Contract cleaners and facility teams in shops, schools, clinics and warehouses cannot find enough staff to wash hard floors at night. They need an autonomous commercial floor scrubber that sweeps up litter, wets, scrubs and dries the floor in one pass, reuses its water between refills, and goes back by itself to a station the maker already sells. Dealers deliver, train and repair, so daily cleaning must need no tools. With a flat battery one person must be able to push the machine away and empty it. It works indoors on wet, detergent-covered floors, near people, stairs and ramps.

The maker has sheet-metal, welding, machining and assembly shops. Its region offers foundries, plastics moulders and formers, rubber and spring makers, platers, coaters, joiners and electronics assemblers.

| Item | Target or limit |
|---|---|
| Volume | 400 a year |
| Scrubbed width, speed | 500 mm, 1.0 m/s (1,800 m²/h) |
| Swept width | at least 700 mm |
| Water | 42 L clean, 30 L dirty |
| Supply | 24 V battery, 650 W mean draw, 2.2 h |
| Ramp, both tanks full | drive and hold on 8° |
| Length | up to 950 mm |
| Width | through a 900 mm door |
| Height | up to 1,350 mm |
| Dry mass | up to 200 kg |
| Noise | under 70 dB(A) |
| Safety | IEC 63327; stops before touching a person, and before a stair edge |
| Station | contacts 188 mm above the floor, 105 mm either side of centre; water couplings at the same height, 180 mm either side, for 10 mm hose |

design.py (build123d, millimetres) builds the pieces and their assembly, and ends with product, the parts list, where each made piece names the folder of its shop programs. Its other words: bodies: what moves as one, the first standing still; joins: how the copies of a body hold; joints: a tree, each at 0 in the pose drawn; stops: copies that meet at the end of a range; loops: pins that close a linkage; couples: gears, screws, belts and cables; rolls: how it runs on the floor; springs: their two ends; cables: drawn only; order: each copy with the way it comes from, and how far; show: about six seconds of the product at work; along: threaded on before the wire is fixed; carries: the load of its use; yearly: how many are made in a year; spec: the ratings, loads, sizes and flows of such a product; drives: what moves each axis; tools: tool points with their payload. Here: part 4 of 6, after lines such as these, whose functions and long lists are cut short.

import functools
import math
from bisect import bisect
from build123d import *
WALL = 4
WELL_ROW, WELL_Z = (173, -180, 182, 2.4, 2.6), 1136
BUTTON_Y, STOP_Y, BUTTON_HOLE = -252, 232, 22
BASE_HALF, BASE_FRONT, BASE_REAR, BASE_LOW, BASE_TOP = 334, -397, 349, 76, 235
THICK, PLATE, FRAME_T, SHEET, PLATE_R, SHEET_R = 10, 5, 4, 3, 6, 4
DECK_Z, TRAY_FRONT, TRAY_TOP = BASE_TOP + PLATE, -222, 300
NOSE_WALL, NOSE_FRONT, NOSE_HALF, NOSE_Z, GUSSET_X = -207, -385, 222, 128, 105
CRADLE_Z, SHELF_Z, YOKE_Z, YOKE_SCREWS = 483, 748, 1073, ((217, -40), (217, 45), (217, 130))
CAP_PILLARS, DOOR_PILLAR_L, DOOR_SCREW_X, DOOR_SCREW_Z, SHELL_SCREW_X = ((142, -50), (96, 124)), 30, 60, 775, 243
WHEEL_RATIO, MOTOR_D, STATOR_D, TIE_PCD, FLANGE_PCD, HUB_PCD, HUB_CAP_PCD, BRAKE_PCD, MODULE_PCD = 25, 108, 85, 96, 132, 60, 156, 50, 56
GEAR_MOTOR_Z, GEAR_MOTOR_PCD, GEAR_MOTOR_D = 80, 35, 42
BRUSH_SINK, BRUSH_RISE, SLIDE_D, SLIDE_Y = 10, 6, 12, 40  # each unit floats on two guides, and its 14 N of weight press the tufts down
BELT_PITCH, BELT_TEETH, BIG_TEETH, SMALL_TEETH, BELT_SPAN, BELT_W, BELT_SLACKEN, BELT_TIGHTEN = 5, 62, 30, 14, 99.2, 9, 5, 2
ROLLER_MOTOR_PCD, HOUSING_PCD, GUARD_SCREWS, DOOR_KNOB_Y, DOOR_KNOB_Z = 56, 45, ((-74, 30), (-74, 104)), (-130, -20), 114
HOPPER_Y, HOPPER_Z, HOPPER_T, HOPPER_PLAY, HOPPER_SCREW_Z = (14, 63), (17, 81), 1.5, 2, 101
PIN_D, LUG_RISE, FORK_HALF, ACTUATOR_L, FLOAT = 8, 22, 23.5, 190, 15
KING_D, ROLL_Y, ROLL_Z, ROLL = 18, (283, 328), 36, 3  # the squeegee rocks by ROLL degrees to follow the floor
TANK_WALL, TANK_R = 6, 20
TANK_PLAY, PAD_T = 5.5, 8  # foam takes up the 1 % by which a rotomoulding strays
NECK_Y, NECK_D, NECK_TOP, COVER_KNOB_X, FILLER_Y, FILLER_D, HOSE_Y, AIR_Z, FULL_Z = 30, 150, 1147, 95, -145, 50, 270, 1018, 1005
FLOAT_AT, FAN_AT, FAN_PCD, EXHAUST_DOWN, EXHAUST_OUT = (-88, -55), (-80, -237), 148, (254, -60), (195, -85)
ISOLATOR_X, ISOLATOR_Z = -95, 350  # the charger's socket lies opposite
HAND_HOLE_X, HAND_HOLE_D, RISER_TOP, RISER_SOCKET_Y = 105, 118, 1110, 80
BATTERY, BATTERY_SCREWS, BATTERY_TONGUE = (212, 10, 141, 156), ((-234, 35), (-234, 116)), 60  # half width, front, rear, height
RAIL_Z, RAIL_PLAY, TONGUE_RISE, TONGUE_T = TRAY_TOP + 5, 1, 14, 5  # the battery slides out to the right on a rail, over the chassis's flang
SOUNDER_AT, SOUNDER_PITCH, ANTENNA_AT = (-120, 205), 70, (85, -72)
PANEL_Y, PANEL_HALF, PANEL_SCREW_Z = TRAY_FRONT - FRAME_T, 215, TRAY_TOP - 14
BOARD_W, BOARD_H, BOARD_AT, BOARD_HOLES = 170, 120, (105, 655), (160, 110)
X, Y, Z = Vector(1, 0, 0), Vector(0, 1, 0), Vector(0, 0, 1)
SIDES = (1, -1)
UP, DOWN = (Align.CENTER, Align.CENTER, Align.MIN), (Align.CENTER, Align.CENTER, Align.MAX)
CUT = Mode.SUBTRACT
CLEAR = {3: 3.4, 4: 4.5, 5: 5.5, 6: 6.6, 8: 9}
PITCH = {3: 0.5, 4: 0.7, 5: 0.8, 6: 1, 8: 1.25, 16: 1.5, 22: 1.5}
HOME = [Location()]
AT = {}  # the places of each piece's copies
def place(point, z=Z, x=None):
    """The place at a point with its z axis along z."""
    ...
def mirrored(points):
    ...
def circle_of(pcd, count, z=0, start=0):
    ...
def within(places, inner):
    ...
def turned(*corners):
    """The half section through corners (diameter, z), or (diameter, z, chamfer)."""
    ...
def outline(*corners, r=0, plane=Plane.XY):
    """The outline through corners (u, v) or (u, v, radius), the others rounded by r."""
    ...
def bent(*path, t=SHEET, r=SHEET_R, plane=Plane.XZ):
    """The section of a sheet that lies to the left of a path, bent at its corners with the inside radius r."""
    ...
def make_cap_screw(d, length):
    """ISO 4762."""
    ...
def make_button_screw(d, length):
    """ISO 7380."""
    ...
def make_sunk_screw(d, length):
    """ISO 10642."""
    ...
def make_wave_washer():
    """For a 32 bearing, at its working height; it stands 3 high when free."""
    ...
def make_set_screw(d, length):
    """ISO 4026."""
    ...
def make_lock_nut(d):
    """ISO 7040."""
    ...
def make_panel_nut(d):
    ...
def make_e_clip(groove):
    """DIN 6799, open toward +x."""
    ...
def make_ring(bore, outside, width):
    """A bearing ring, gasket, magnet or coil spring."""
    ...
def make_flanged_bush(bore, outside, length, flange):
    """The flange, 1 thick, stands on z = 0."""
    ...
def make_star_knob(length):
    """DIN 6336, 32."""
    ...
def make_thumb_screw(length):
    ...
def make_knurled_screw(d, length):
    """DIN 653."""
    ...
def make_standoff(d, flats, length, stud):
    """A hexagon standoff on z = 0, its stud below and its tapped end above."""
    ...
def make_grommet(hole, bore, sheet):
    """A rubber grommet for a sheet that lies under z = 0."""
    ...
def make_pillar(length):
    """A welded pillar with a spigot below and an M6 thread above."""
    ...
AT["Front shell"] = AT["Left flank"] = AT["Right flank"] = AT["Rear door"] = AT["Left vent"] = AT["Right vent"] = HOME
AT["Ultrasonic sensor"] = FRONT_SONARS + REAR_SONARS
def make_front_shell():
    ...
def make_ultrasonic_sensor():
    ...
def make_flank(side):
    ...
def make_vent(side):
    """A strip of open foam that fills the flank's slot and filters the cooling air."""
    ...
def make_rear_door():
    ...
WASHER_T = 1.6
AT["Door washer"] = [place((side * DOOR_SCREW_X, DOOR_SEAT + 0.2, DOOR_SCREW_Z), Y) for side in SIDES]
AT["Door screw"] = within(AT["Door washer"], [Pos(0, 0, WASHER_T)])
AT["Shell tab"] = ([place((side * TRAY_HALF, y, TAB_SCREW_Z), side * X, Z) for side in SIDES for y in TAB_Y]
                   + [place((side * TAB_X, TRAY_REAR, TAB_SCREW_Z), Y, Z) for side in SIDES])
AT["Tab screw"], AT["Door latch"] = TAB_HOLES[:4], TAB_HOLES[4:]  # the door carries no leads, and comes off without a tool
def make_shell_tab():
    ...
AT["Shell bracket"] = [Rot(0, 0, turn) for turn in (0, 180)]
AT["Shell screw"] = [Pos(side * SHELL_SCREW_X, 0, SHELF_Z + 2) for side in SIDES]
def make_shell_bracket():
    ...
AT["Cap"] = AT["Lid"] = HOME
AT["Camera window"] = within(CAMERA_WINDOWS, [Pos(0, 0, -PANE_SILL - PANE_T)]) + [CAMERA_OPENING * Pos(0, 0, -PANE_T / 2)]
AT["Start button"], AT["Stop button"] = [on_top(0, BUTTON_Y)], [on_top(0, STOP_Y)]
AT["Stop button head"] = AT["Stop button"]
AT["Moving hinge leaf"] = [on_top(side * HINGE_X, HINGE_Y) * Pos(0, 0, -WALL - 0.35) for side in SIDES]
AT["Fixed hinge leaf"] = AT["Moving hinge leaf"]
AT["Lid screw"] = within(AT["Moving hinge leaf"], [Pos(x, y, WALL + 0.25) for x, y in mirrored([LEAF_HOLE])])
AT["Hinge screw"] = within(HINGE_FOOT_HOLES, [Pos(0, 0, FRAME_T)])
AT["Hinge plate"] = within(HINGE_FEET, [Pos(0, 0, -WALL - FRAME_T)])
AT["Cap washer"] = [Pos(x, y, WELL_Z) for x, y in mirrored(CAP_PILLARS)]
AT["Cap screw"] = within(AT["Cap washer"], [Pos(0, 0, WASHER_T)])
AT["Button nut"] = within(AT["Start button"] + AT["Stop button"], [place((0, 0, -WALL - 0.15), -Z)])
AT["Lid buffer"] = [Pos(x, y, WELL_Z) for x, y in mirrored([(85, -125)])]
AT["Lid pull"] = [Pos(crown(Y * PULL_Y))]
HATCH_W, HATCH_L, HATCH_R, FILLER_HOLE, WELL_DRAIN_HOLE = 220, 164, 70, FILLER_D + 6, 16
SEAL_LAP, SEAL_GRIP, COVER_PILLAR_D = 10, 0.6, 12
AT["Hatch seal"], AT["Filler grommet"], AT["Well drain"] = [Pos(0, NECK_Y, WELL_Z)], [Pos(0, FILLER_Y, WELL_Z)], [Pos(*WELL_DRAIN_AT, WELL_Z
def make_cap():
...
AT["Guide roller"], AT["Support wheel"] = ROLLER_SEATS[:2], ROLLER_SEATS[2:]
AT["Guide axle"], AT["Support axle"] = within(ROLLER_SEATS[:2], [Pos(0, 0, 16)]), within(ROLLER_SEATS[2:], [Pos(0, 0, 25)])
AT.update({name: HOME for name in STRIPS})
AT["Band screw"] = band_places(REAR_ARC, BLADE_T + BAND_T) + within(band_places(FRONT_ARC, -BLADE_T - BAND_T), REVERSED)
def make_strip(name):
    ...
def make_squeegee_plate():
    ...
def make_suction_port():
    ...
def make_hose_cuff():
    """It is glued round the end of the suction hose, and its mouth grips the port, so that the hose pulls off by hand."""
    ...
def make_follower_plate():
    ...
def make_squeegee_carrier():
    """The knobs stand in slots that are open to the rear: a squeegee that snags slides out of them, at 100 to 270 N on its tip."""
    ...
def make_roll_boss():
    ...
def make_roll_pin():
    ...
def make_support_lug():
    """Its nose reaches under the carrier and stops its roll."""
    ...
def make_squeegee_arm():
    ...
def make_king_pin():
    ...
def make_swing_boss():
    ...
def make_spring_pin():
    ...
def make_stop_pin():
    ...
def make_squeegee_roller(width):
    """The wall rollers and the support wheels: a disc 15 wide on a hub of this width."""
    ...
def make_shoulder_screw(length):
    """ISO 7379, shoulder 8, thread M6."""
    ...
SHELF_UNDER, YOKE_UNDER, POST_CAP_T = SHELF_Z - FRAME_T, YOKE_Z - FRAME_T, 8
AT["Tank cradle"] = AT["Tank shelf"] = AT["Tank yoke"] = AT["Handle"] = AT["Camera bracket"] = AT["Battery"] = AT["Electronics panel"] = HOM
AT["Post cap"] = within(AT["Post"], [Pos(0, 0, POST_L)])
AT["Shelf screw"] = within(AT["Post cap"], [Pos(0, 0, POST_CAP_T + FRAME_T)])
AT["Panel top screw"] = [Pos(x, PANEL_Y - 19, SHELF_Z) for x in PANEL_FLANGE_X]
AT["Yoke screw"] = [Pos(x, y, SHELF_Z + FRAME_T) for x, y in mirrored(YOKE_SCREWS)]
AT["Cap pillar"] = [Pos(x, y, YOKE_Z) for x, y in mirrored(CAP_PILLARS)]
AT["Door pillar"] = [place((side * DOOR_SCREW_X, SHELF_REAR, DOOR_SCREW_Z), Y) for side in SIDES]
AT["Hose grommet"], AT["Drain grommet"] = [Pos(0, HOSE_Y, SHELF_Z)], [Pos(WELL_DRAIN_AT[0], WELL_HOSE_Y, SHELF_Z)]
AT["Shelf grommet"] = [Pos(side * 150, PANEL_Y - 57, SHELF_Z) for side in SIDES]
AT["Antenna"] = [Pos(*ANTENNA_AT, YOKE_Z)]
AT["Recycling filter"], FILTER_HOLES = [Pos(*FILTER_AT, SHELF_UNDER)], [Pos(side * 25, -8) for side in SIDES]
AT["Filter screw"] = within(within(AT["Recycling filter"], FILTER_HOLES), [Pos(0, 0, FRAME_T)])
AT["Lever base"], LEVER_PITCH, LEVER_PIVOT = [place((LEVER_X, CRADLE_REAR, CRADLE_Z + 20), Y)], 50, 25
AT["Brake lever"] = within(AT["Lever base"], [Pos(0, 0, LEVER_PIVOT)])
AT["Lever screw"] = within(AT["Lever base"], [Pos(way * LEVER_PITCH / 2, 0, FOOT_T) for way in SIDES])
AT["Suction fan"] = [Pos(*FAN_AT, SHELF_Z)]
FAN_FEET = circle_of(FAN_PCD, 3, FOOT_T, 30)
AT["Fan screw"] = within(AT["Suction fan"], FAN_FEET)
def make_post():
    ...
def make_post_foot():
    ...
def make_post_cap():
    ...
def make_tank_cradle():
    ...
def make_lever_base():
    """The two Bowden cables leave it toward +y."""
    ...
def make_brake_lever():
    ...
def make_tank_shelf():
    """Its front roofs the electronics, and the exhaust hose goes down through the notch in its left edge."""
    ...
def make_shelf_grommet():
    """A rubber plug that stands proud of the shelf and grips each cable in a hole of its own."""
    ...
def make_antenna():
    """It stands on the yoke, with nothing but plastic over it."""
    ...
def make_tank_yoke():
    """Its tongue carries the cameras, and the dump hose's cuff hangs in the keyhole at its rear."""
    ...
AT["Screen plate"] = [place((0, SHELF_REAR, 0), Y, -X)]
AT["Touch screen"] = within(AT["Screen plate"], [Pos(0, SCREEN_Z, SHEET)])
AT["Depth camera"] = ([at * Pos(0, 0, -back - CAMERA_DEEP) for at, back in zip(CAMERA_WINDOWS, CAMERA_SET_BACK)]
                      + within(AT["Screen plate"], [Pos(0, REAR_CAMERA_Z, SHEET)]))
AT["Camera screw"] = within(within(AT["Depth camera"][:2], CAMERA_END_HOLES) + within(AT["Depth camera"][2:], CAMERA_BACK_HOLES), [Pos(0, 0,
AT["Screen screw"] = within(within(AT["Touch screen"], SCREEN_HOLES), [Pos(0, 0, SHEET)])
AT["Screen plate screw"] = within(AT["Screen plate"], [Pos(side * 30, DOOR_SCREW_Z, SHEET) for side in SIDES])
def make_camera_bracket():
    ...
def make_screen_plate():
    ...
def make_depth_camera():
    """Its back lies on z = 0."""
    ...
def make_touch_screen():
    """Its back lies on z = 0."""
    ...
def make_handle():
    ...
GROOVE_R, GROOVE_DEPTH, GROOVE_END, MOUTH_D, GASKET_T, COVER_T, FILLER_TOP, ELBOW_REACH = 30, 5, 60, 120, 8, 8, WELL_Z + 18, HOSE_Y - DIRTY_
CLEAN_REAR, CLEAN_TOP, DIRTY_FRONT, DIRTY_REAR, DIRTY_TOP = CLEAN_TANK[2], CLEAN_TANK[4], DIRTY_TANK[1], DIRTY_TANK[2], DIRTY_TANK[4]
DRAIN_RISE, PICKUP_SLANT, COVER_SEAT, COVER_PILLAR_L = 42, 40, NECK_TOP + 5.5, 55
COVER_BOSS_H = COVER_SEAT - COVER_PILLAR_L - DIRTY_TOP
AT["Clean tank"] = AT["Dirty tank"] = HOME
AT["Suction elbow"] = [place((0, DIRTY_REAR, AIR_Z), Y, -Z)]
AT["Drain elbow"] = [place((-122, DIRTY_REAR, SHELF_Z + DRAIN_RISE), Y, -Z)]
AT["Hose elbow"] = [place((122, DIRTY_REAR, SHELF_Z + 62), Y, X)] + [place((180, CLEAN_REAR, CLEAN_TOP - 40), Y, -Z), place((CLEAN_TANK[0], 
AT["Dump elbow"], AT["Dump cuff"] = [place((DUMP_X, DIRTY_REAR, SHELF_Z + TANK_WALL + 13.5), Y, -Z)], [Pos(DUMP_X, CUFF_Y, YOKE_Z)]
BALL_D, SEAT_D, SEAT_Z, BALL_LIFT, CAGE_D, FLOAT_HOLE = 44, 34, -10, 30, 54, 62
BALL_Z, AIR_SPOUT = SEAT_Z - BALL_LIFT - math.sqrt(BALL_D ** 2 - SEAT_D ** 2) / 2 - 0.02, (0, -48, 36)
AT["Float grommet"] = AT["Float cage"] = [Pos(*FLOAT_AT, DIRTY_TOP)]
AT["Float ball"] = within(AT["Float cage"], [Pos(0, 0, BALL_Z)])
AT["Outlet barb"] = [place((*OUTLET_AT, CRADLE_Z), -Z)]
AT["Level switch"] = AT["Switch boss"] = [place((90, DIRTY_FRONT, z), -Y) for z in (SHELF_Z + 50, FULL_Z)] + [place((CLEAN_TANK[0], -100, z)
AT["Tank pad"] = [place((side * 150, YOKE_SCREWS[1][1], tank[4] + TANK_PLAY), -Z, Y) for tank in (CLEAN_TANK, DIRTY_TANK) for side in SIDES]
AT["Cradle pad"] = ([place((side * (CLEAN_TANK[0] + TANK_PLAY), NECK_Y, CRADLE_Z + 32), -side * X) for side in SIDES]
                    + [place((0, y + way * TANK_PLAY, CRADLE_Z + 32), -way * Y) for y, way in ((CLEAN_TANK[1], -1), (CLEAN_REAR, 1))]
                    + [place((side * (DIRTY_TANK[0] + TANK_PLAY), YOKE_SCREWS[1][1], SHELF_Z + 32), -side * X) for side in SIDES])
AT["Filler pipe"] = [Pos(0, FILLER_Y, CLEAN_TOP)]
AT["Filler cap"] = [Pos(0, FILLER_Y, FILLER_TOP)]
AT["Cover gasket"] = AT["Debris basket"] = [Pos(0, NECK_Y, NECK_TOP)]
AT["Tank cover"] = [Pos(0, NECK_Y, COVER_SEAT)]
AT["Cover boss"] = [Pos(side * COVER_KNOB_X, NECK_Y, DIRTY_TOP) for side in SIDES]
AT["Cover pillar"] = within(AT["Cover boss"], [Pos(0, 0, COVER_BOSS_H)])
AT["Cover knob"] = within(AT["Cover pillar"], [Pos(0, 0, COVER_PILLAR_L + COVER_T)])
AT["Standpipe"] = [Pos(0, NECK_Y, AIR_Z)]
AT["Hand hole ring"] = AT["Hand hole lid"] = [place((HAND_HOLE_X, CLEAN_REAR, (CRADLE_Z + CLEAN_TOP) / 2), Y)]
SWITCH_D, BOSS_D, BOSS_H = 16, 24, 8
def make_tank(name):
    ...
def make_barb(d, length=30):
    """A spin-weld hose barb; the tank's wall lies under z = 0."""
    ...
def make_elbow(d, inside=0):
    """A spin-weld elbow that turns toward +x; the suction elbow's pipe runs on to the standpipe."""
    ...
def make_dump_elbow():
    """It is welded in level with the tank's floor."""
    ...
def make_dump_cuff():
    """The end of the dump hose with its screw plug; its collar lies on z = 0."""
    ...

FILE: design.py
def make_float_cage():
    """The ball's cage hangs in the tank under its seat; above the roof an elbow turns forward."""
    floor, (_, tip, high), inside = BALL_Z - BALL_D / 2, AIR_SPOUT, BALL_D + 1
    with BuildPart() as cage:
        with BuildLine(Plane.YZ) as path:
            FilletPolyline((0, 5), (0, high), (tip, high), radius=23)
        with BuildSketch(Plane.XY.offset(5)):
            Circle(38 / 2)
            Circle(SEAT_D / 2, mode=CUT)
        sweep(path=path.wire())
        revolve(turned((0, floor), (0, floor - 2), (CAGE_D, floor - 2, 2), (CAGE_D, 2), (FLOAT_HOLE, 2), (FLOAT_HOLE, 5), (SEAT_D, 5), (SEAT_D, SEAT_Z), (inside, SEAT_Z), (inside, floor)), Axis.Z)
        with Locations((0, 0, floor)):
            with PolarLocations(CAGE_D / 2, 6):
                Box(16, 17, SEAT_Z - floor - 3, align=UP, mode=CUT)
    return cage.part


def make_float_ball():
    with BuildPart() as ball:
        Sphere(BALL_D / 2)
    return ball.part


def make_cover_boss():
    """A blind spin-weld boss with a brass insert; the tank's wall lies under z = 0."""
    high = COVER_BOSS_H
    with BuildPart() as boss:
        revolve(turned((0, -TANK_WALL), (15.9, -TANK_WALL), (15.9, 0), (28, 0), (28, 4), (20, 6), (20, high, 0.5), (6, high), (6, high - 12), (0, high - 12)), Axis.Z)
    return boss.part


def make_cover_pillar():
    with BuildPart() as pillar:
        revolve(turned((0, -10), (6, -10, 0.4), (6, 0), (COVER_PILLAR_D, 0), (COVER_PILLAR_D, COVER_PILLAR_L, 1), (6, COVER_PILLAR_L), (6, COVER_PILLAR_L - 12), (0, COVER_PILLAR_L - 12)), Axis.Z)
    return pillar.part


def make_standpipe():
    """Its socket takes the suction elbow's pipe."""
    reach = RISER_SOCKET_Y - NECK_Y
    with BuildPart() as pipe:
        with BuildLine(Plane.YZ) as path:
            FilletPolyline((0, RISER_TOP - AIR_Z), (0, 0), (reach - 3, 0), radius=23)
        with BuildSketch(Plane.XY.offset(RISER_TOP - AIR_Z)):
            Circle(38 / 2)
            Circle(34 / 2, mode=CUT)
        sweep(path=path.wire())
        revolve(place((0, reach, 0), Y) * turned((34, -3), (43, -3), (43, 18), (37.9, 18, 0.8), (37.9, 0), (34, 0)), Axis.Y)
    return pipe.part


def make_hand_hole_ring():
    """The tank's wall lies under z = 0."""
    bore = HAND_HOLE_D - 10
    with BuildPart() as hoop:
        revolve(turned((bore, -TANK_WALL), (HAND_HOLE_D - 0.1, -TANK_WALL), (HAND_HOLE_D - 0.1, 0), (HAND_HOLE_D + 22, 0), (HAND_HOLE_D + 22, 4, 1), (bore, 4)), Axis.Z)
    return hoop.part


def make_hand_hole_lid():
    bore = HAND_HOLE_D - 10
    with BuildPart() as lid:
        revolve(turned((0, -TANK_WALL), (bore, -TANK_WALL, 0.8), (bore, 4), (bore + 16, 4), (bore + 16, 7, 1), (0, 7)), Axis.Z)
        with BuildSketch(Plane.XY.offset(7)):  # finger pockets either side of a bar
            Circle(bore / 2 - 6)
            Rectangle(bore, 12, mode=CUT)
        extrude(amount=-10, mode=CUT)
    return lid.part


def make_drain_elbow():
    """An elbow with a pickup tube whose mouth lies just over the tank's floor."""
    kink, drop = -TANK_WALL - 8, DRAIN_RISE - TANK_WALL - 6
    with BuildPart() as elbow:
        with BuildLine(Plane.XZ) as path:
            FilletPolyline((0, -TANK_WALL), (0, kink), (drop + 10, kink - (drop + 10) / math.tan(math.radians(PICKUP_SLANT))), radius=10)
        with BuildSketch(Plane.XY.offset(-TANK_WALL)):
            Circle(14 / 2)
            Circle(11 / 2, mode=CUT)
        sweep(path=path.wire())
        split(bisect_by=Plane.YZ.offset(drop), keep=Keep.BOTTOM)
        add(Pos(0, 0, -TANK_WALL) * make_ring(11, 22, 2))
        add(make_elbow(25))
    return elbow.part


def make_tank_pad():
    """Drawn at its free thickness; the tank squeezes it by a third."""
    with BuildPart() as pad:
        Box(200, 15, PAD_T, align=UP)
    return pad.part


def make_level_switch():
    with BuildPart() as switch:
        revolve(turned((0, -70), (13, -70, 2), (13, -24), (9, -22), (9, -5), (SWITCH_D, -4), (SWITCH_D, BOSS_H), (24, BOSS_H), (24, 13, 1), (12, 13), (12, 16), (0, 16)), Axis.Z)
    return switch.part


def make_switch_boss():
    with BuildPart() as boss:
        revolve(turned((SWITCH_D, -TANK_WALL), (BOSS_D - 0.1, -TANK_WALL), (BOSS_D - 0.1, 0), (38, 0), (38, 3), (32, BOSS_H), (SWITCH_D, BOSS_H)), Axis.Z)
    return boss.part


def make_filler_pipe():
    with BuildPart() as pipe:
        with Locations((0, 0, -15)):
            Cylinder(FILLER_D / 2, FILLER_TOP - CLEAN_TOP + 15, align=UP)
        Hole(FILLER_D / 2 - 2)
    return pipe.part


def make_filler_cap():
    with BuildPart() as cap:
        revolve(turned((3, 0), (FILLER_D - 1.2, 0), (FILLER_D - 1.2, -14, 0.8), (FILLER_D + 6, -14), (FILLER_D + 6, 4, 1.5), (3, 4)), Axis.Z)
    return cap.part


def make_cover_gasket():
    """Closed-cell foam, drawn at its free thickness; the cover squeezes it by a third."""
    return make_ring(MOUTH_D + 6, NECK_D - 6, GASKET_T)


def make_tank_cover():
    with BuildPart() as cover:
        with BuildSketch():
            Circle(NECK_D / 2 + 3)
            RectangleRounded(2 * COVER_KNOB_X + 26, 50, 12)
            with GridLocations(2 * COVER_KNOB_X, 0, 2, 1):
                Circle(CLEAR[6] / 2, mode=CUT)
        extrude(amount=COVER_T)
    return cover.part


def make_debris_basket():
    """Its sleeve slips over the standpipe, so that it works whichever way round it is put in."""
    inner, deep, sleeve = MOUTH_D - 5, 100, 45
    with BuildPart() as basket:
        revolve(turned((39, -deep, 1), (inner + 4, -deep, 4), (inner + 4, 0), (MOUTH_D + 5.5, 0), (MOUTH_D + 5.5, 1.5), (inner, 1.5), (inner, 2 - deep, 3), (43, 2 - deep),
                       (43, sleeve - deep), (39, sleeve - deep)), Axis.Z)
        with Locations((0, 0, -deep)):
            with PolarLocations(39, 18):
                Box(26, 4, 6, mode=CUT)
        with Locations((0, 0, -52)):  # the air leaves sideways through these
            with PolarLocations(inner / 2, 24):
                Box(10, 4, 72, mode=CUT)
    return basket.part


FAN_TOP, EXHAUST_Y, EXHAUST_Z = 150, -40, 92
AT["Muffler"] = within(AT["Suction fan"], [place((80, EXHAUST_Y, EXHAUST_Z), X)])


def make_suction_fan():
    """Its motor stands below the blower; the inlet is on top and the outlet toward +x."""
    with BuildPart() as fan:
        revolve(turned((0, 0), (92, 0), (92, 58), (130, 64), (130, 118, 6), (38, 122), (38, FAN_TOP), (34, FAN_TOP), (34, 110), (0, 110)), Axis.Z)
        with BuildSketch():
            with PolarLocations(FAN_PCD / 2 - 14, 3, 30):
                SlotCenterToCenter(28, 20)
        extrude(amount=FOOT_T)
        with Locations(*FAN_FEET):
            Hole(CLEAR[4] / 2, 5)
        with Locations(place((0, EXHAUST_Y, EXHAUST_Z), X)):
            Cylinder(19, 80, align=UP)
        with Locations(place((80, EXHAUST_Y, EXHAUST_Z), X)):
            Hole(17, 75)
    return fan.part


def make_muffler():
    """A hose takes the wet air on from its spigot and out under the chassis."""
    with BuildPart() as muffler:
        revolve(turned((38, -14), (45, -14), (45, -4), (43, -4), (43, 0), (60, 8), (60, 90, 4), (38, 90), (38, 115, 0.8), (34, 115), (34, 0), (38, 0)), Axis.Z)
    return muffler.part


# ---------------------------------------------------------------- battery, pumps and electronics

TERMINAL_X, CHARGE_X, TERMINAL_Z = 110, 165, RAIL_Z + BATTERY[3] - 25
PUMP_PORTS, VALVE_PORTS = ((52, 16, 90), (52, -16, 90)), ((-24, 0, 50), (24, 0, 50))  # the tips of the inlet and the outlet
STRAINER_PORTS = Pos(14, -38, 105), Pos(-14, -38, 105), place((-52, 14, 36), -X)  # inlet, outlet and flush cock
FILTER_PORTS = place((62, 8, -20), X), place((62, -14, -20), X)  # inlet and outlet
FUSE_SEAT, FUSE_PITCH, FUSE_H = Pos(-17, -10, ISOLATOR_Z - DECK_Z + 30), 20, 26
AT["Main fuse"] = within(AT["Battery isolator"], [FUSE_SEAT])
AT["Fuse screw"] = within(AT["Main fuse"], [Pos(0, 0, FUSE_H)])


def make_battery():
    """It has a tongue at its left end, and a foot and a handle at its right."""
    half, front, rear, high = BATTERY
    middle, ((x, near), (_, far)) = (front + rear) / 2, BATTERY_SCREWS
    with BuildPart() as battery:
        with Locations((0, middle, RAIL_Z)):
            Box(2 * half, rear - front, high, align=UP)
        fillet(battery.edges().filter_by(Axis.X), 6)
        with Locations(*[place((at, front, TERMINAL_Z), -Y) for at in (-TERMINAL_X, 0, TERMINAL_X)]):  # the sockets of plus, CAN and minus
            Cylinder(11, 10, align=UP)
        with Locations(place((CHARGE_X, front, TERMINAL_Z), -Y)):  # the charge port
            Box(38, 18, 10, align=UP)
        with BuildSketch(Plane.XY.offset(RAIL_Z)):
            add(outline((-half, near - 10), (-half, far + 10), (x - 10, far + 10, 4), (x - 10, near - 10, 4)))
            with Locations(*BATTERY_SCREWS):
                Circle(CLEAR[5] / 2, mode=CUT)
        extrude(amount=FOOT_T)
        with Locations((half, middle, RAIL_Z + TONGUE_RISE)):
            Box(20, BATTERY_TONGUE, TONGUE_T)
        chamfer(battery.edges().group_by(Axis.X)[-1], 1)
        with BuildSketch(Plane.XZ.offset(-middle)):
            with Locations((-half, RAIL_Z + high / 2 + 10)):
                RectangleRounded(84, 120, 16)
                RectangleRounded(64, 100, 6, mode=CUT)
        extrude(amount=8, both=True)
    return battery.part


def make_water_pump(inlet):
    with BuildPart() as pump:
        add(unit_foot(FLOOR_UNITS["Water pump"][1], 56))
        with Locations(place((-68, 0, 34), X)):
            Cylinder(30.5, 92, align=UP)
        with Locations((46, 0, FOOT_T)):
            Box(46, 60, 67, align=UP)
        for port, d in zip(PUMP_PORTS, (inlet, 10)):
            with Locations(port):
                Cylinder(d / 2, 20, align=DOWN)
                Hole(d / 2 - 2, 30)
    return pump.part


def barbs(ports):
    """Hose barbs of 10 with their tips at these places."""
    with BuildPart() as tips:
        with Locations(*ports):
            Cylinder(5, 30, align=DOWN)
            Hole(3, 20)
    return tips.part


def make_strainer():
    """It stands just inside the rear door. Its mesh lifts out under the lid; one cock shuts its inlet, the other empties the clean tank."""
    with BuildPart() as strainer:
        add(unit_foot(FLOOR_UNITS["Strainer"][1], 38))
        revolve(turned((0, FOOT_T), (52, FOOT_T), (52, 88), (56, 88), (56, 104, 2), (0, 104)), Axis.Z)
        with Locations((0, -34, 70)):
            Box(48, 28, 30)
        add(barbs(STRAINER_PORTS))
        with Locations((0, 0, 108)):
            Box(44, 6, 10)
        with Locations((29, -36, 70), (-27, 14, 45)):
            Box(12, 5, 18)
    return strainer.part


def make_recycling_filter():
    """It hangs by its head just inside the rear door; the knob shuts both ports, and the bowl unscrews downward."""
    with BuildPart() as unit:
        revolve(turned((0, -180), (72, -180, 4), (82, -40), (88, -40), (88, 0, 2), (0, 0)), Axis.Z)
        add(barbs(FILTER_PORTS))
        with Locations((0, 46, -20)):
            Box(26, 10, 8)
        with Locations(*FILTER_HOLES):
            Hole(5 / 2, 9)
    return unit.part


def make_solenoid_valve():
    with BuildPart() as valve:
        add(unit_foot(FLOOR_UNITS["Solenoid valve"][1], 34))
        Box(64, 34, 30, align=UP)
        Cylinder(15, 72, align=UP)
        with Locations(*VALVE_PORTS):
            Cylinder(5, 20, align=DOWN)
            Hole(3, 30)
    return valve.part


def make_sounder():
    with BuildPart() as sounder:
        add(unit_foot(SOUNDER_PITCH, 46))
        revolve(turned((0, 0), (46, 0), (46, 32, 2), (38, 32), (14, 20), (0, 20)), Axis.Z)
    return sounder.part


def make_main_fuse():
    """It is bolted on the isolator's input, just inside the rear door; the battery's lead ends on its other terminal."""
    with BuildPart() as fuse:
        with BuildSketch():
            with Locations((0, FUSE_PITCH / 2)):
                RectangleRounded(28, FUSE_PITCH + 24, 4)
            Circle(CLEAR[8] / 2, mode=CUT)
        extrude(amount=FUSE_H)
    return fuse.part


def make_battery_isolator():
    with BuildPart() as isolator:
        add(unit_foot(FLOOR_UNITS["Battery isolator"][1], 44))
        Box(64, 44, ISOLATOR_Z - DECK_Z + 30, align=UP)
        with Locations(place((0, 0, ISOLATOR_Z - DECK_Z), Y)):
            Cylinder(18, 38, align=UP)
            Box(8, 34, 50, align=UP)
        with Locations(FUSE_SEAT):
            Hole(8 / 2, 12)
    return isolator.part


def make_charge_socket():
    with BuildPart() as socket:
        add(unit_foot(FLOOR_UNITS["Charge socket"][1], 44))
        Box(52, 40, ISOLATOR_Z - DECK_Z + 30, align=UP)
        with Locations(place((0, 0, ISOLATOR_Z - DECK_Z), Y)):
            Cylinder(18, 43, align=UP)
            Box(12, 5, 47, align=UP)  # the tab of its cap
    return socket.part


# Units on the electronics panel: their places (x, z), and the width, height and depth of their cases
PANEL_UNITS = {"Computer": ([(-92, 655)], 160, 120, 55), "Modem": ([(-125, 535)], 90, 56, 26), "Inertial unit": ([(-10, 535)], 44, 40, 20),
               "Roller driver": ([(120, 535), (120, 450)], 104, 60, 32), "Converter": ([(-142, 450)], 64, 70, 32), "Fuse block": ([(-21, 450)], 112, 56, 36),
               "Safety relay": ([(5, 392)], 120, 40, 40), "Contactor": ([(135, 365)], 60, 56, 58)}
AT.update({name: [place((x, PANEL_Y, z), -Y) for x, z in spots] for name, (spots, *_) in PANEL_UNITS.items()})
AT["Electronics screw"] = [at * Pos(way * (wide + 16) / 2, 0, FOOT_T) for name, (_, wide, *_) in PANEL_UNITS.items() for at in AT[name] for way in SIDES]
STANDOFF_L, BOARD_T = 10, 2.4
AT["Control board"] = [place((BOARD_AT[0], PANEL_Y - STANDOFF_L, BOARD_AT[1]), -Y)]
BOARD_SPOTS = mirrored([(BOARD_HOLES[0] / 2, way * BOARD_HOLES[1] / 2) for way in SIDES])
AT["Board standoff"], AT["Board screw"] = (within(AT["Control board"], [Pos(x, y, z) for x, y in BOARD_SPOTS]) for z in (-STANDOFF_L, BOARD_T))
# The board's plugs from left to right: power along its lower edge, signals along its upper one
POWER_PLUGS = ("supply", "right brush", "left brush", "feed pump", "drain pump", "recycling pump", "deck lift", "squeegee lift", "valve", "light", "contactor",
               "precharge")
SIGNAL_PLUGS = ("computer", "battery", "drives", "return valve", "sounder", "safety", "lever", "start", "stop", "dirty low", "dirty full", "clean low", "clean full")
PLUGS = {name: ((k - (len(row) - 1) / 2) * pitch, y) for row, pitch, y in ((POWER_PLUGS, 12.5, -50), (SIGNAL_PLUGS, 11.5, 50)) for k, name in enumerate(row)}
AT["Panel grommet"] = [place((x, PANEL_Y, 345), -Y) for x in (-50, -10, 30, 70, -90)]


COVER_Z_SPAN, COVER_HALF, COVER_DEPTH = (322, 730), 193, 78
AT["Splash cover"] = HOME
AT["Splash cover screw"] = [place((x, PANEL_Y - HOPPER_T, z), -Y) for x, z in mirrored([(PANEL_HALF - 9, z) for z in (COVER_Z_SPAN[0] + 30, COVER_Z_SPAN[1] - 30)])]


def make_splash_cover():
    (low, high), front = COVER_Z_SPAN, PANEL_Y - COVER_DEPTH
    with BuildPart() as cover:
        extrude(bent((PANEL_HALF, PANEL_Y), (COVER_HALF, PANEL_Y), (COVER_HALF, front), (-COVER_HALF, front), (-COVER_HALF, PANEL_Y), (-PANEL_HALF, PANEL_Y),
                     t=HOPPER_T, r=2, plane=Plane.XY.offset(low)), high - low)
        with Locations(*AT["Splash cover screw"]):
            Hole(CLEAR[4] / 2, 3)
    return cover.part


def make_electronics_panel():
    with BuildPart() as panel:
        extrude(bent((TRAY_FRONT, TRAY_TOP - 27), (TRAY_FRONT, SHELF_UNDER), (PANEL_Y - 30, SHELF_UNDER), t=FRAME_T, plane=Plane.YZ), PANEL_HALF, both=True)
        for name, d in (("Panel screw", CLEAR[5]), ("Drop bracket screw", CLEAR[5]), ("Panel top screw", 4), ("Electronics screw", 4), ("Splash cover screw", 4), ("Board standoff", 3),
                        ("Panel grommet", GROMMET_HOLE)):
            with Locations(*AT[name]):
                Hole(d / 2, 8)
    return panel.part


def make_panel_unit(name):
    _, wide, high, deep = PANEL_UNITS[name]
    with BuildPart() as unit:
        add(unit_foot(wide + 16, high, 4))
        with BuildSketch():
            RectangleRounded(wide, high, 4)
        extrude(amount=deep)
        if name in ("Computer", "Roller driver", "Converter", "Fuse block"):  # cooling fins, or the breakers
            with Locations((0, 0, deep)):
                with GridLocations(10, 0, wide // 10 - 1, 1):
                    Box(5, high, 12, mode=CUT)
    return unit.part


def make_control_board():
    with BuildPart() as board:
        with BuildSketch():
            RectangleRounded(BOARD_W, BOARD_H, 3)
            with Locations(*BOARD_SPOTS):
                Circle(3.2 / 2, mode=CUT)
        extrude(amount=BOARD_T)
    return board.part


# ---------------------------------------------------------------- assembly

def copies(name, piece):
    return [at * piece for at in AT[name]]


if __name__ == "__main__":
    assembly = Compound(children=[
        *copies("Chassis tray", make_chassis_tray()),  # Chassis tray
        *copies("Nose plate", make_nose_plate()),  # Nose plate
        *copies("Bumper bar", make_bumper_bar()),  # Bumper bar
        *copies("Cross rib", make_cross_rib()),  # Cross rib
        *copies("Battery rail", make_battery_rail()),  # Battery rail
        *copies("Rail end", make_rail_end()),  # Rail end
        *copies("Nose gusset", make_nose_gusset()),  # Nose gusset
        *copies("Wheel cheek", make_wheel_cheek()),  # Wheel cheek
        *copies("Link bracket", make_link_bracket()),  # Link bracket
        *copies("Arm hanger", make_arm_hanger()),  # Arm hanger
        *copies("Actuator ear", make_actuator_ear()),  # Actuator ear
        *copies("Skirt bracket", make_skirt_bracket()),  # Skirt bracket
        *copies("Bumper pillar", make_pillar(BASE_TOP - WALL - NOSE_Z - PLATE)),  # Bumper pillar
        *copies("Castor plate", make_castor_plate()),  # Castor plate
        *copies("Castor fork", make_castor_fork()),  # Castor fork
        *copies("Castor wheel", make_castor_wheel()),  # Castor wheel
        *copies("Castor screw", make_button_screw(8, 20)),  # Castor screw
        *copies("Castor nut", make_lock_nut(8)),  # Castor nut
        *copies("Reducer case", make_reducer_case()),  # Reducer case
        *copies("Reducer input", make_reducer_input()),  # Reducer input
        *copies("Reducer output", make_reducer_output()),  # Reducer output
        *copies("End shield", make_end_shield()),  # End shield
        *copies("Motor housing", make_motor_housing()),  # Motor housing

        *copies("Drive cover", make_drive_cover()),  # Drive cover
        *copies("Stator", make_stator()),  # Stator
        *copies("Rotor", make_rotor()),  # Rotor
        *copies("Rotor hub", make_rotor_hub()),  # Rotor hub
        *copies("Rotor shaft", make_rotor_shaft()),  # Rotor shaft
        *copies("Motor bearing inner", make_ring(15, 20.4, 9)),  # Motor bearing inner
        *copies("Motor bearing outer", make_ring(20.5, 32, 9)),  # Motor bearing outer
        *copies("Wave washer", make_wave_washer()),  # Wave washer
        *copies("Brake body", make_brake_body()),  # Brake body
        *copies("Brake disc", make_brake_disc()),  # Brake disc
        *copies("Brake stirrup", make_brake_stirrup()),  # Brake stirrup
        *copies("Cable adjuster", make_cable_adjuster()),  # Cable adjuster
        *copies("Encoder magnet", make_ring(0, 6, 3)),  # Encoder magnet
        *copies("Drive module", make_drive_module()),  # Drive module
        *copies("Drive grommet", make_grommet(14, 9, 4)),  # Drive grommet
        *copies("Tie screw", make_cap_screw(5, 70)),  # Tie screw
        *copies("Brake screw", make_cap_screw(4, 40)),  # Brake screw
        *copies("Module screw", make_cap_screw(3, 10)),  # Module screw
        *copies("Flange screw", make_cap_screw(6, 16)),  # Flange screw
        *copies("Wheel hub", make_wheel_hub()),  # Wheel hub
        *copies("Tyre", make_tyre()),  # Tyre
        *copies("Hub cap", make_hub_cap()),  # Hub cap
        *copies("Wheel screw", make_cap_screw(8, 20)),  # Wheel screw
        *copies("Hub cap screw", make_button_screw(4, 8)),  # Hub cap screw
        *copies("Brush bracket", make_brush_bracket()),  # Brush bracket
        *copies("Brush guide", make_brush_guide()),  # Brush guide
        *copies("Brush bush", make_flanged_bush(SLIDE_D, SLIDE_D + 2, 6, 20)),  # Brush bush
        *copies("Brush motor", make_brush_motor()),  # Brush motor
        *copies("Brush motor shaft", make_brush_motor_shaft()),  # Brush motor shaft
        *copies("Brush hub", make_brush_hub()),  # Brush hub
        *copies("Side brush", make_side_brush()),  # Side brush
        *copies("Brush motor screw", make_cap_screw(4, 8)),  # Brush motor screw
        *copies("Brush pin", make_brush_pin()),  # Brush pin
        *copies("Hub set screw", make_set_screw(5, 8)),  # Hub set screw
        *copies("Brush bracket screw", make_cap_screw(6, 16)),  # Brush bracket screw
        *copies("Lidar stand", make_lidar_stand()),  # Lidar stand
        *copies("Lidar", make_lidar()),  # Lidar
        *copies("Lidar screw", make_cap_screw(4, 8)),  # Lidar screw
        *copies("Lidar stand screw", make_cap_screw(5, 8)),  # Lidar stand screw
        *copies("Drop bracket", make_drop_bracket()),  # Drop bracket
        *copies("Drop bracket screw", make_cap_screw(5, 12)),  # Drop bracket screw
        *copies("Rear drop bracket", make_rear_drop_bracket()),  # Rear drop bracket
        *copies("Rear drop screw", make_cap_screw(5, 8)),  # Rear drop screw
        *copies("Drop sensor", make_drop_sensor()),  # Drop sensor
        *copies("Drop sensor screw", make_cap_screw(3, 16)),  # Drop sensor screw
        *copies("Nose grommet", make_grommet(NOSE_HOLE, 16, PLATE)),  # Nose grommet
        *copies("Deck hood", make_deck_hood()),  # Deck hood
        *copies("Drive plate", make_drive_plate()),  # Drive plate
        *copies("Idler door", make_idler_door()),  # Idler door
        *copies("Door bar", make_door_bar()),  # Door bar
        *copies("Deck lug", make_deck_lug()),  # Deck lug
        *copies("Gauge lug", make_gauge_lug()),  # Gauge lug
        *copies("Actuator lug", make_actuator_lug()),  # Actuator lug
        *copies("Drive stub", make_drive_stub()),  # Drive stub
        *copies("Idler stub", make_idler_stub()),  # Idler stub
        *copies("Belt guard", make_belt_guard()),  # Belt guard
        *copies("Hopper", make_hopper()),  # Hopper
        *copies("Hopper rail", make_hopper_rail()),  # Hopper rail
        *copies("Hopper end", make_hopper_end()),  # Hopper end
        *copies("Hopper front", make_hopper_front()),  # Hopper front
        *copies("Spray bar", make_spray_bar()),  # Spray bar
        *copies("Spray plug", make_spray_plug()),  # Spray plug
        *copies("Spray nipple", make_spray_nipple()),  # Spray nipple
        *copies("Deck link", make_deck_link()),  # Deck link
        *copies("Bearing retainer", make_bearing_retainer()),  # Bearing retainer
        *copies("Roller housing", make_roller_housing()),  # Roller housing
        *copies("Roller bearing inner", make_ring(12, 18.4, 10)),  # Roller bearing inner
        *copies("Roller bearing outer", make_ring(18.5, 32, 10)),  # Roller bearing outer
        *copies("Roller clip", make_e_clip(9)),  # Roller clip
        *copies("Housing screw", make_cap_screw(4, 16)),  # Housing screw
        *copies("Drive pin", make_dowel(5, 36)),  # Drive pin
        *copies("Scrub roller", make_scrub_roller()),  # Scrub roller
        *copies("Roller motor", make_roller_motor()),  # Roller motor
        *copies("Roller motor shaft", make_roller_motor_shaft()),  # Roller motor shaft
        *copies("Roller motor screw", make_cap_screw(5, 12)),  # Roller motor screw
        *copies("Roller pulley", make_pulley(BIG_TEETH, 12, 22)),  # Roller pulley
        *copies("Motor pulley", make_pulley(SMALL_TEETH, 8, 18)),  # Motor pulley
        *copies("Pulley set screw", make_set_screw(4, 6)),  # Pulley set screw
        *copies("Toothed belt", make_toothed_belt()),  # Toothed belt
        *copies("Guard standoff", make_standoff(5, 8, GUARD_GAP, 5)),  # Guard standoff
        *copies("Guard screw", make_button_screw(5, 8)),  # Guard screw
        *copies("Door knob", make_star_knob(12)),  # Door knob
        *copies("Hopper screw", make_thumb_screw(8)),  # Hopper screw
        *copies("Link bush", make_flanged_bush(PIN_D, 10, 5.5, 15)),  # Link bush
        *copies("Link pin", make_pin(LINK_GRIP)),  # Link pin
        *copies("Actuator pin", make_pin(ACTUATOR_GRIP)),  # Actuator pin
        *copies("Link clip", make_e_clip(6)),  # Link clip
        *copies("Actuator clip", make_e_clip(6)),  # Actuator clip
        *copies("Actuator", make_actuator()),  # Actuator
        *copies("Actuator rod", make_actuator_rod()),  # Actuator rod
        *copies("Squeegee arm", make_squeegee_arm()),  # Squeegee arm
        *copies("King pin", make_king_pin()),  # King pin
        *copies("Swing boss", make_swing_boss()),  # Swing boss
        *copies("Stop pin", make_stop_pin()),  # Stop pin
        *copies("Spring pin", make_spring_pin()),  # Spring pin
        *copies("Follower plate", make_follower_plate()),  # Follower plate
        *copies("Roll boss", make_roll_boss()),  # Roll boss
        *copies("Roll pin", make_roll_pin()),  # Roll pin
        *copies("Squeegee carrier", make_squeegee_carrier()),  # Squeegee carrier
        *copies("Support lug", make_support_lug()),  # Support lug
        *copies("Squeegee plate", make_squeegee_plate()),  # Squeegee plate
        *copies("Suction port", make_suction_port()),  # Suction port
        *copies("Hose cuff", make_hose_cuff()),  # Hose cuff
        *copies("Rear wall", make_strip("Rear wall")),  # Rear wall
        *copies("Front wall", make_strip("Front wall")),  # Front wall
        *copies("Rear band", make_strip("Rear band")),  # Rear band
        *copies("Front band", make_strip("Front band")),  # Front band
        *copies("Rear blade", make_strip("Rear blade")),  # Rear blade
        *copies("Front blade", make_strip("Front blade")),  # Front blade
        *copies("Band screw", make_button_screw(4, 8)),  # Band screw
        *copies("Squeegee knob", make_star_knob(12)),  # Squeegee knob
        *copies("Swing bush", make_flanged_bush(KING_D, KING_D + 2, 12, 26)),  # Swing bush
        *copies("King pin clip", make_e_clip(12)),  # King pin clip
        *copies("Centring spring", make_ring(SPRING_D - 2 * SPRING_WIRE, SPRING_D, SPRING_L)),  # Centring spring
        *copies("Guide roller", make_squeegee_roller(16)),  # Guide roller
        *copies("Support wheel", make_squeegee_roller(25)),  # Support wheel
        *copies("Guide axle", make_shoulder_screw(16)),  # Guide axle
        *copies("Support axle", make_shoulder_screw(25)),  # Support axle
        *copies("Post", make_post()),  # Post
        *copies("Post foot", make_post_foot()),  # Post foot
        *copies("Post cap", make_post_cap()),  # Post cap
        *copies("Tank cradle", make_tank_cradle()),  # Tank cradle
        *copies("Tank shelf", make_tank_shelf()),  # Tank shelf
        *copies("Tank yoke", make_tank_yoke()),  # Tank yoke
        *copies("Handle", make_handle()),  # Handle
        *copies("Camera bracket", make_camera_bracket()),  # Camera bracket
        *copies("Screen plate", make_screen_plate()),  # Screen plate
        *copies("Screen plate screw", make_cap_screw(5, 8)),  # Screen plate screw
        *copies("Lever base", make_lever_base()),  # Lever base
        *copies("Brake lever", make_brake_lever()),  # Brake lever
        *copies("Lever screw", make_cap_screw(5, 8)),  # Lever screw
        *copies("Electronics panel", make_electronics_panel()),  # Electronics panel
        *copies("Splash cover", make_splash_cover()),  # Splash cover
        *copies("Splash cover screw", make_cap_screw(4, 6)),  # Splash cover screw
        *copies("Cap pillar", make_pillar(WELL_Z - WALL - YOKE_Z)),  # Cap pillar
        *copies("Door pillar", make_pillar(DOOR_PILLAR_L)),  # Door pillar
        *copies("Post screw", make_cap_screw(5, 10)),  # Post screw
        *copies("Shelf screw", make_cap_screw(8, 12)),  # Shelf screw
        *copies("Yoke screw", make_cap_screw(4, 8)),  # Yoke screw
        *copies("Battery screw", make_cap_screw(5, 8)),  # Battery screw
        *copies("Tank pad", make_tank_pad()),  # Tank pad
        *copies("Cradle pad", make_tank_pad()),  # Cradle pad
        *copies("Clean tank", make_tank("Clean tank")),  # Clean tank
        *copies("Dirty tank", make_tank("Dirty tank")),  # Dirty tank
        *copies("Suction elbow", make_elbow(38, DIRTY_REAR - TANK_WALL - RISER_SOCKET_Y)),  # Suction elbow
        *copies("Drain elbow", make_drain_elbow()),  # Drain elbow
        *copies("Hose elbow", make_elbow(10)),  # Hose elbow
        *copies("Dump elbow", make_dump_elbow()),  # Dump elbow
        *copies("Dump cuff", make_dump_cuff()),  # Dump cuff
        *copies("Float grommet", make_grommet(FLOAT_HOLE, CAGE_D, TANK_WALL)),  # Float grommet
        *copies("Float cage", make_float_cage()),  # Float cage
        *copies("Float ball", make_float_ball()),  # Float ball
        *copies("Cover boss", make_cover_boss()),  # Cover boss
        *copies("Cover pillar", make_cover_pillar()),  # Cover pillar
        *copies("Standpipe", make_standpipe()),  # Standpipe
        *copies("Hand hole ring", make_hand_hole_ring()),  # Hand hole ring
        *copies("Hand hole lid", make_hand_hole_lid()),  # Hand hole lid
        *copies("Outlet barb", make_barb(10)),  # Outlet barb
        *copies("Level switch", make_level_switch()),  # Level switch
        *copies("Switch boss", make_switch_boss()),  # Switch boss
        *copies("Filler pipe", make_filler_pipe()),  # Filler pipe
        *copies("Filler cap", make_filler_cap()),  # Filler cap
        *copies("Cover gasket", make_cover_gasket()),  # Cover gasket
        *copies("Tank cover", make_tank_cover()),  # Tank cover
        *copies("Cover knob", make_knurled_screw(6, 16)),  # Cover knob
        *copies("Debris basket", make_debris_basket()),  # Debris basket
        *copies("Suction fan", make_suction_fan()),  # Suction fan
        *copies("Fan screw", make_cap_screw(4, 8)),  # Fan screw
        *copies("Muffler", make_muffler()),  # Muffler
        *copies("Battery", make_battery()),  # Battery
        *copies("Water pump", make_water_pump(10)),  # Water pump
        *copies("Drain pump", make_water_pump(25)),  # Drain pump
        *copies("Recycling filter", make_recycling_filter()),  # Recycling filter
        *copies("Filter screw", make_cap_screw(5, 10)),  # Filter screw
        *copies("Strainer", make_strainer()),  # Strainer
        *copies("Solenoid valve", make_solenoid_valve()),  # Solenoid valve
        *copies("Battery isolator", make_battery_isolator()),  # Battery isolator
        *copies("Charge socket", make_charge_socket()),  # Charge socket
        *copies("Unit screw", make_cap_screw(5, 8)),  # Unit screw
        *copies("Tray grommet", make_grommet(GROMMET_HOLE, 26, PLATE)),  # Tray grommet
        *copies("Panel grommet", make_grommet(GROMMET_HOLE, 26, FRAME_T)),  # Panel grommet
        *copies("Shelf grommet", make_shelf_grommet()),  # Shelf grommet
        *copies("Drain grommet", make_grommet(NOSE_HOLE, 16, FRAME_T)),  # Drain grommet
        *copies("Exhaust grommet", make_grommet(HOSE_HOLE, 45, PLATE)),  # Exhaust grommet
        *copies("Panel screw", make_cap_screw(5, 10)),  # Panel screw
        *copies("Panel top screw", make_cap_screw(4, 8)),  # Panel top screw
        *copies("Computer", make_panel_unit("Computer")),  # Computer
        *copies("Modem", make_panel_unit("Modem")),  # Modem
        *copies("Antenna", make_antenna()),  # Antenna
        *copies("Sounder", make_sounder()),  # Sounder
        *copies("Sounder screw", make_cap_screw(5, 8)),  # Sounder screw
        *copies("Inertial unit", make_panel_unit("Inertial unit")),  # Inertial unit
        *copies("Roller driver", make_panel_unit("Roller driver")),  # Roller driver
        *copies("Converter", make_panel_unit("Converter")),  # Converter
        *copies("Fuse block", make_panel_unit("Fuse block")),  # Fuse block
        *copies("Main fuse", make_main_fuse()),  # Main fuse
        *copies("Fuse screw", make_cap_screw(8, 35)),  # Fuse screw
        *copies("Safety relay", make_panel_unit("Safety relay")),  # Safety relay
        *copies("Contactor", make_panel_unit("Contactor")),  # Contactor
        *copies("Electronics screw", make_cap_screw(4, 8)),  # Electronics screw
        *copies("Control board", make_control_board()),  # Control board
        *copies("Board standoff", make_standoff(3, 5.5, STANDOFF_L, 5)),  # Board standoff
        *copies("Board screw", make_cap_screw(3, 6)),  # Board screw
        *copies("Bumper cover", make_bumper_cover()),  # Bumper cover
        *copies("Side skirt", make_side_skirt()),  # Side skirt
        *copies("Cap", make_cap()),  # Cap
        *copies("Lid", make_lid()),  # Lid
        *copies("Left corner cover", make_corner_cover(1)),  # Left corner cover
        *copies("Left flank", make_flank(1)),  # Left flank
        *copies("Left vent", make_vent(1)),  # Left vent
        *copies("Right corner cover", make_corner_cover(-1)),  # Right corner cover
        *copies("Right flank", make_flank(-1)),  # Right flank
        *copies("Right vent", make_vent(-1)),  # Right vent
        *copies("Front shell", make_front_shell()),  # Front shell
        *copies("Rear door", make_rear_door()),  # Rear door
        *copies("Shell tab", make_shell_tab()),  # Shell tab
        *copies("Shell bracket", make_shell_bracket()),  # Shell bracket
        *copies("Hinge plate", make_hinge_plate()),  # Hinge plate
        *copies("Light strip", make_light_strip()),  # Light strip
        *copies("Bumper edge", make_bumper_edge()),  # Bumper edge
        *copies("Skirt edge", make_skirt_edge()),  # Skirt edge
        *copies("Bumper screw", make_button_screw(6, 16)),  # Bumper screw
        *copies("Hose grommet", make_grommet(HOSE_HOLE, 45, FRAME_T)),  # Hose grommet
        *copies("Bumper washer", make_ring(6.4, 18, WASHER_T)),  # Bumper washer
        *copies("Door washer", make_ring(6.4, 18, WASHER_T)),  # Door washer
        *copies("Cap washer", make_ring(6.4, 18, WASHER_T)),  # Cap washer
        *copies("Button nut", make_panel_nut(BUTTON_HOLE)),  # Button nut
        *copies("Skirt screw", make_knurled_screw(5, 10)),  # Skirt screw
        *copies("Skirt latch", make_thumb_screw(10)),  # Skirt latch
        *copies("Corner screw", make_button_screw(5, 10)),  # Corner screw
        *copies("Corner washer", make_ring(5.3, 10, 1)),  # Corner washer
        *copies("Coupling nut", make_panel_nut(BUTTON_HOLE)),  # Coupling nut
        *copies("Charging contact", make_charging_contact()),  # Charging contact
        *copies("Contact screw", make_button_screw(5, 16)),  # Contact screw
        *copies("Contact sleeve", make_contact_sleeve()),  # Contact sleeve
        *copies("Contact washer", make_ring(5.3, 15, 1.2)),  # Contact washer
        *copies("Contact nut", make_lock_nut(5)),  # Contact nut
        *copies("Dock coupling", make_dock_coupling()),  # Dock coupling
        *copies("Ultrasonic sensor", make_ultrasonic_sensor()),  # Ultrasonic sensor
        *copies("Touch screen", make_touch_screen()),  # Touch screen
        *copies("Screen screw", make_cap_screw(4, 8)),  # Screen screw
        *copies("Tab screw", make_button_screw(5, 10)),  # Tab screw
        *copies("Shell screw", make_cap_screw(4, 6)),  # Shell screw
        *copies("Door screw", make_knurled_screw(6, 16)),  # Door screw
        *copies("Door latch", make_knurled_screw(5, 10)),  # Door latch
        *copies("Cap screw", make_button_screw(6, 16)),  # Cap screw
        *copies("Depth camera", make_depth_camera()),  # Depth camera
        *copies("Camera screw", make_cap_screw(3, 8)),  # Camera screw
        *copies("Camera window", make_camera_window()),  # Camera window
        *copies("Hatch seal", make_hatch_seal()),  # Hatch seal
        *copies("Filler grommet", make_grommet(FILLER_HOLE, FILLER_D, WALL)),  # Filler grommet
        *copies("Well drain", make_well_drain()),  # Well drain
        *copies("Start button", make_start_button()),  # Start button
        *copies("Stop button", make_stop_button()),  # Stop button
        *copies("Stop button head", make_stop_button_head()),  # Stop button head
        *copies("Fixed hinge leaf", make_fixed_hinge_leaf()),  # Fixed hinge leaf
        *copies("Moving hinge leaf", make_moving_hinge_leaf()),  # Moving hinge leaf
        *copies("Hinge screw", make_button_screw(4, 12)),  # Hinge screw
        *copies("Lid screw", make_sunk_screw(4, 8)),  # Lid screw
        *copies("Lid pull", make_lid_pull()),  # Lid pull
        *copies("Lid buffer", make_lid_buffer()),  # Lid buffer
    ])


# ---------------------------------------------------------------- pieces

# A bought unit's material is that of its case or bulk
# The bearings are the sealed kind, those of the rollers stainless; so are all screws under the chassis, which are set with thread locker
BLACK, GREY, GREY_PAINT, WHITE = "black paint", "#85878f plastic", "#85878f paint", "#f1f1f3 plastic"
CASTOR = "swivel plate castor 100, 128 high, polyurethane, 200 kg"
REDUCER = "planetary wheel reducer 25:1, 90 N m, sealed, with tapered roller output bearings"
WHEEL_MOTOR = "frameless brushless motor 85 x 13, 24 V 350 W, 1.4 N m, 3.5 N m peak"
BRAKE = "spring-applied brake 24 V 11 W, 3 N m, with hand release"
LEVER = "latching release lever for two Bowden cables, with switch"
SHUT_OFF = "ball float shut-off with cage and hose elbow 38"
HAND_HOLE = "screw-in inspection hatch 108 with O-ring, in a spin-weld ring"
GEAR_MOTOR = "planetary gear motor 42, 24 V 30 W, 110 rpm, 2.7 N m"
ROLLER_MOTOR = "DC motor 80, 24 V 180 W, 2050 rpm, 0.83 N m"
ACTUATOR = "linear actuator 24 V 750 N, stroke 60, 10 mm/s, self-locking, with settable end switches"
STOP_BUTTON = "emergency stop switch 22 mm, two break contacts"
HINGE = "flush torque hinge 1.7 N m with foot and stop"


def made(material, finish, *names):
    return {name: {"folder": name.lower().replace(" ", "_"), "material": material, "finish": finish} for name in names}


def standard(name, finish=None):
    return {"bought": name} | ({"finish": finish} if finish else {})


def bought(name, material, finish, grams, threads=(), **more):
    return {"bought": name, "material": material, "finish": finish, "grams": grams} | ({"threads": threads} if threads else {}) | more


def xyz(point):
    return [round(v, 3) + 0 for v in Vector(point)]


def spot(at, x=0, y=0, z=0):
    return xyz((at * Pos(x, y, z)).position)


def tapped(d, places, length, outside=False):
    return [{"male": outside, "d": d, "pitch": PITCH[d], "from": spot(at), "to": spot(at, z=length)} for at in places]


def male(d, length):
    return tapped(d, HOME, -length, True)


PIECES = {
    **made("mild steel S235", BLACK, "Chassis tray", "Nose plate", "Bumper bar", "Cross rib", "Nose gusset", "Wheel cheek", "Link bracket", "Arm hanger", "Actuator ear",
           "Skirt bracket", "Bumper pillar", "Lidar stand", "Post", "Post foot", "Post cap", "Tank cradle", "Tank shelf", "Tank yoke", "Handle", "Electronics panel",
           "Splash cover", "Cap pillar", "Door pillar", "Drop bracket", "Rear drop bracket", "Camera bracket", "Screen plate", "Battery rail", "Rail end"),
    "Castor plate": bought(CASTOR, "mild steel S235", "zinc steel", 295),
    "Castor fork": bought(CASTOR, "mild steel S235", "zinc steel", 304),
    "Castor wheel": bought(CASTOR, "TPU", "dark grey rubber", 198),
    "Castor screw": standard("ISO7380 M8x20"),
    "Castor nut": standard("ISO7040 M8"),
    "Reducer case": bought(REDUCER, "steel C45", "blackened steel", 2900, tapped(5, circle_of(TIE_PCD, 4, -8, 45), 12)),
    "Reducer input": bought(REDUCER, "steel C45", "steel", 75),
    "Reducer output": bought(REDUCER, "steel C45", "steel", 1000, tapped(8, circle_of(HUB_PCD, 6, OUTPUT_Z), -16)),
    **made("aluminium 6061-T6", "anodised aluminium", "End shield", "Motor housing", "Drive cover", "Wheel hub", "Brush hub", "Roller housing"),
    "Stator": bought(WHEEL_MOTOR, "copper", "copper", 335),
    "Rotor": bought(WHEEL_MOTOR, "steel C45", "steel", 120),
    **made("steel C45", "steel", "Rotor hub", "Rotor shaft"),
    **dict.fromkeys(("Motor bearing inner", "Motor bearing outer"), standard("BEARING 6002")),
    "Wave washer": bought("wave spring washer for a 32 bearing, 31.6 x 26.4 x 0.4, 50 N", "spring steel", "bright steel", 0.7, flexible=True),
    "Brake body": bought(BRAKE, "mild steel S235", "blackened steel", 480),
    "Brake disc": bought(BRAKE, "mild steel S235", "steel", 45),
    "Brake stirrup": bought(BRAKE, "mild steel S235", "zinc steel", 18),
    "Cable adjuster": bought("sealed Bowden cable adjuster M8", "brass C360", "nickel", 7, male(8, 4)),
    "Lever base": bought(LEVER, "PA6", "black plastic", 45),
    "Brake lever": bought(LEVER, "PA6", "yellow plastic", 20),
    "Encoder magnet": bought("diametric magnet 6 x 3", "steel C45", "nickel", 0.6),
    "Drive module": bought("servo drive 24 V 40 A peak, CAN, with magnetic encoder, safe torque off, brake output and keyed plugs", "FR4", "green plastic", 90,
                           tapped(3, within(MODULE_HOLES, [Pos(0, 0, 4)]), 7)),
    "Drive grommet": bought("grommet 14 x 9", "rubber EPDM", "black rubber", 2),
    "Tie screw": standard("ISO4762 M5x70"),
    "Brake screw": standard("ISO4762 M4x40"),
    "Module screw": standard("ISO4762 M3x10"),
    "Flange screw": standard("ISO4762 M6x16"),
    "Tyre": bought("polyurethane tyre 200 x 50 x 172, 85 Shore A", "TPU", "dark grey rubber", 620),
    **made("stainless steel 304", "stainless steel", "Hub cap", "Brush bracket", "Brush guide", "Gauge lug", "Deck hood", "Drive plate", "Idler door", "Door bar", "Deck lug", "Actuator lug",
           "Drive stub", "Idler stub", "Belt guard", "Hopper", "Hopper end", "Hopper front", "Hopper rail", "Spray bar", "Spray plug", "Spray nipple", "Deck link", "Bearing retainer",
           "Link pin", "Actuator pin", "Squeegee arm", "King pin", "Swing boss", "Stop pin", "Spring pin", "Follower plate", "Support lug", "Squeegee plate",
           "Roll boss", "Roll pin", "Squeegee carrier", "Suction port", "Rear wall", "Front wall", "Rear band", "Front band", "Centring spring", "Shell bracket", "Hinge plate"),
    "Wheel screw": standard("ISO4762 M8x20"),
    **dict.fromkeys(("Hub cap screw", "Band screw"), standard("ISO7380 M4x8")),
    "Brush motor": bought(GEAR_MOTOR, "mild steel S235", "steel", 690, tapped(4, circle_of(GEAR_MOTOR_PCD, 4, 0, 45), 8)),
    "Brush motor shaft": bought(GEAR_MOTOR, "steel C45", "steel", 12),
    "Side brush": bought("tufted side brush 290, nylon on a polypropylene disc", "PA6", "black plastic", 330),
    **dict.fromkeys(("Brush motor screw", "Lidar screw", "Yoke screw", "Fan screw", "Panel top screw", "Electronics screw", "Screen screw"), standard("ISO4762 M4x8")),
    "Brush pin": bought("ball detent pin 6 x 36 with pull ring", "stainless steel 304", "stainless steel", 13),
    "Brush bush": bought("flanged plain bush 12 x 14 x 6, flange 20, plastic", "acetal (POM)", "dark grey plastic", 0.6),
    "Brush bracket screw": standard("ISO4762 M6x16"),
    "Housing screw": standard("ISO4762 M4x16 A2", "stainless steel"),
    "Hub set screw": standard("ISO4026 M5x8"),
    **dict.fromkeys(("Rear drop screw", "Sounder screw", "Lidar stand screw", "Battery screw", "Unit screw", "Lever screw", "Screen plate screw"), standard("ISO4762 M5x8")),
    "Lidar": bought("planar lidar 270 degrees, 12 V 2 W, Ethernet, with a two-channel protective field output", "PC", "black plastic", 220, tapped(4, LIDAR_HOLES, 8)),
    "Drop sensor": bought("time-of-flight drop sensor 24 V, range 1 m, output on while it sees the floor", "ABS", "black plastic", 15),
    "Drop sensor screw": standard("ISO4762 M3x16"),
    "Nose grommet": bought("grommet 20 x 16 for 5 sheet", "rubber EPDM", "black rubber", 3),
    **dict.fromkeys(("Roller bearing inner", "Roller bearing outer"), standard("BEARING 6201")),
    "Roller clip": standard("DIN6799 9"),
    "King pin clip": standard("DIN6799 12"),
    "Drive pin": standard("ISO2338 5x36"),
    "Scrub roller": bought("cylindrical brush 84 x 500, nylon on a PVC core", "PA6", "#2a4f9e plastic", 1300),
    "Roller motor": bought(ROLLER_MOTOR, "mild steel S235", "black paint", 3080, tapped(5, circle_of(ROLLER_MOTOR_PCD, 4, 0, 45), -10)),
    "Roller motor shaft": bought(ROLLER_MOTOR, "steel C45", "steel", 23),
    **dict.fromkeys(("Roller motor screw", "Drop bracket screw"), standard("ISO4762 M5x12")),
    "Roller pulley": bought("toothed pulley HTD 5M 30 teeth, 9 wide, bore 12", "aluminium 6061-T6", "aluminium", 60, tapped(4, [place((11, 0, 4), X)], -5)),
    "Motor pulley": bought("toothed pulley HTD 5M 14 teeth, 9 wide, bore 8", "aluminium 6061-T6", "aluminium", 14, tapped(4, [place((9, 0, 4), X)], -5)),
    "Pulley set screw": standard("ISO4026 M4x6"),
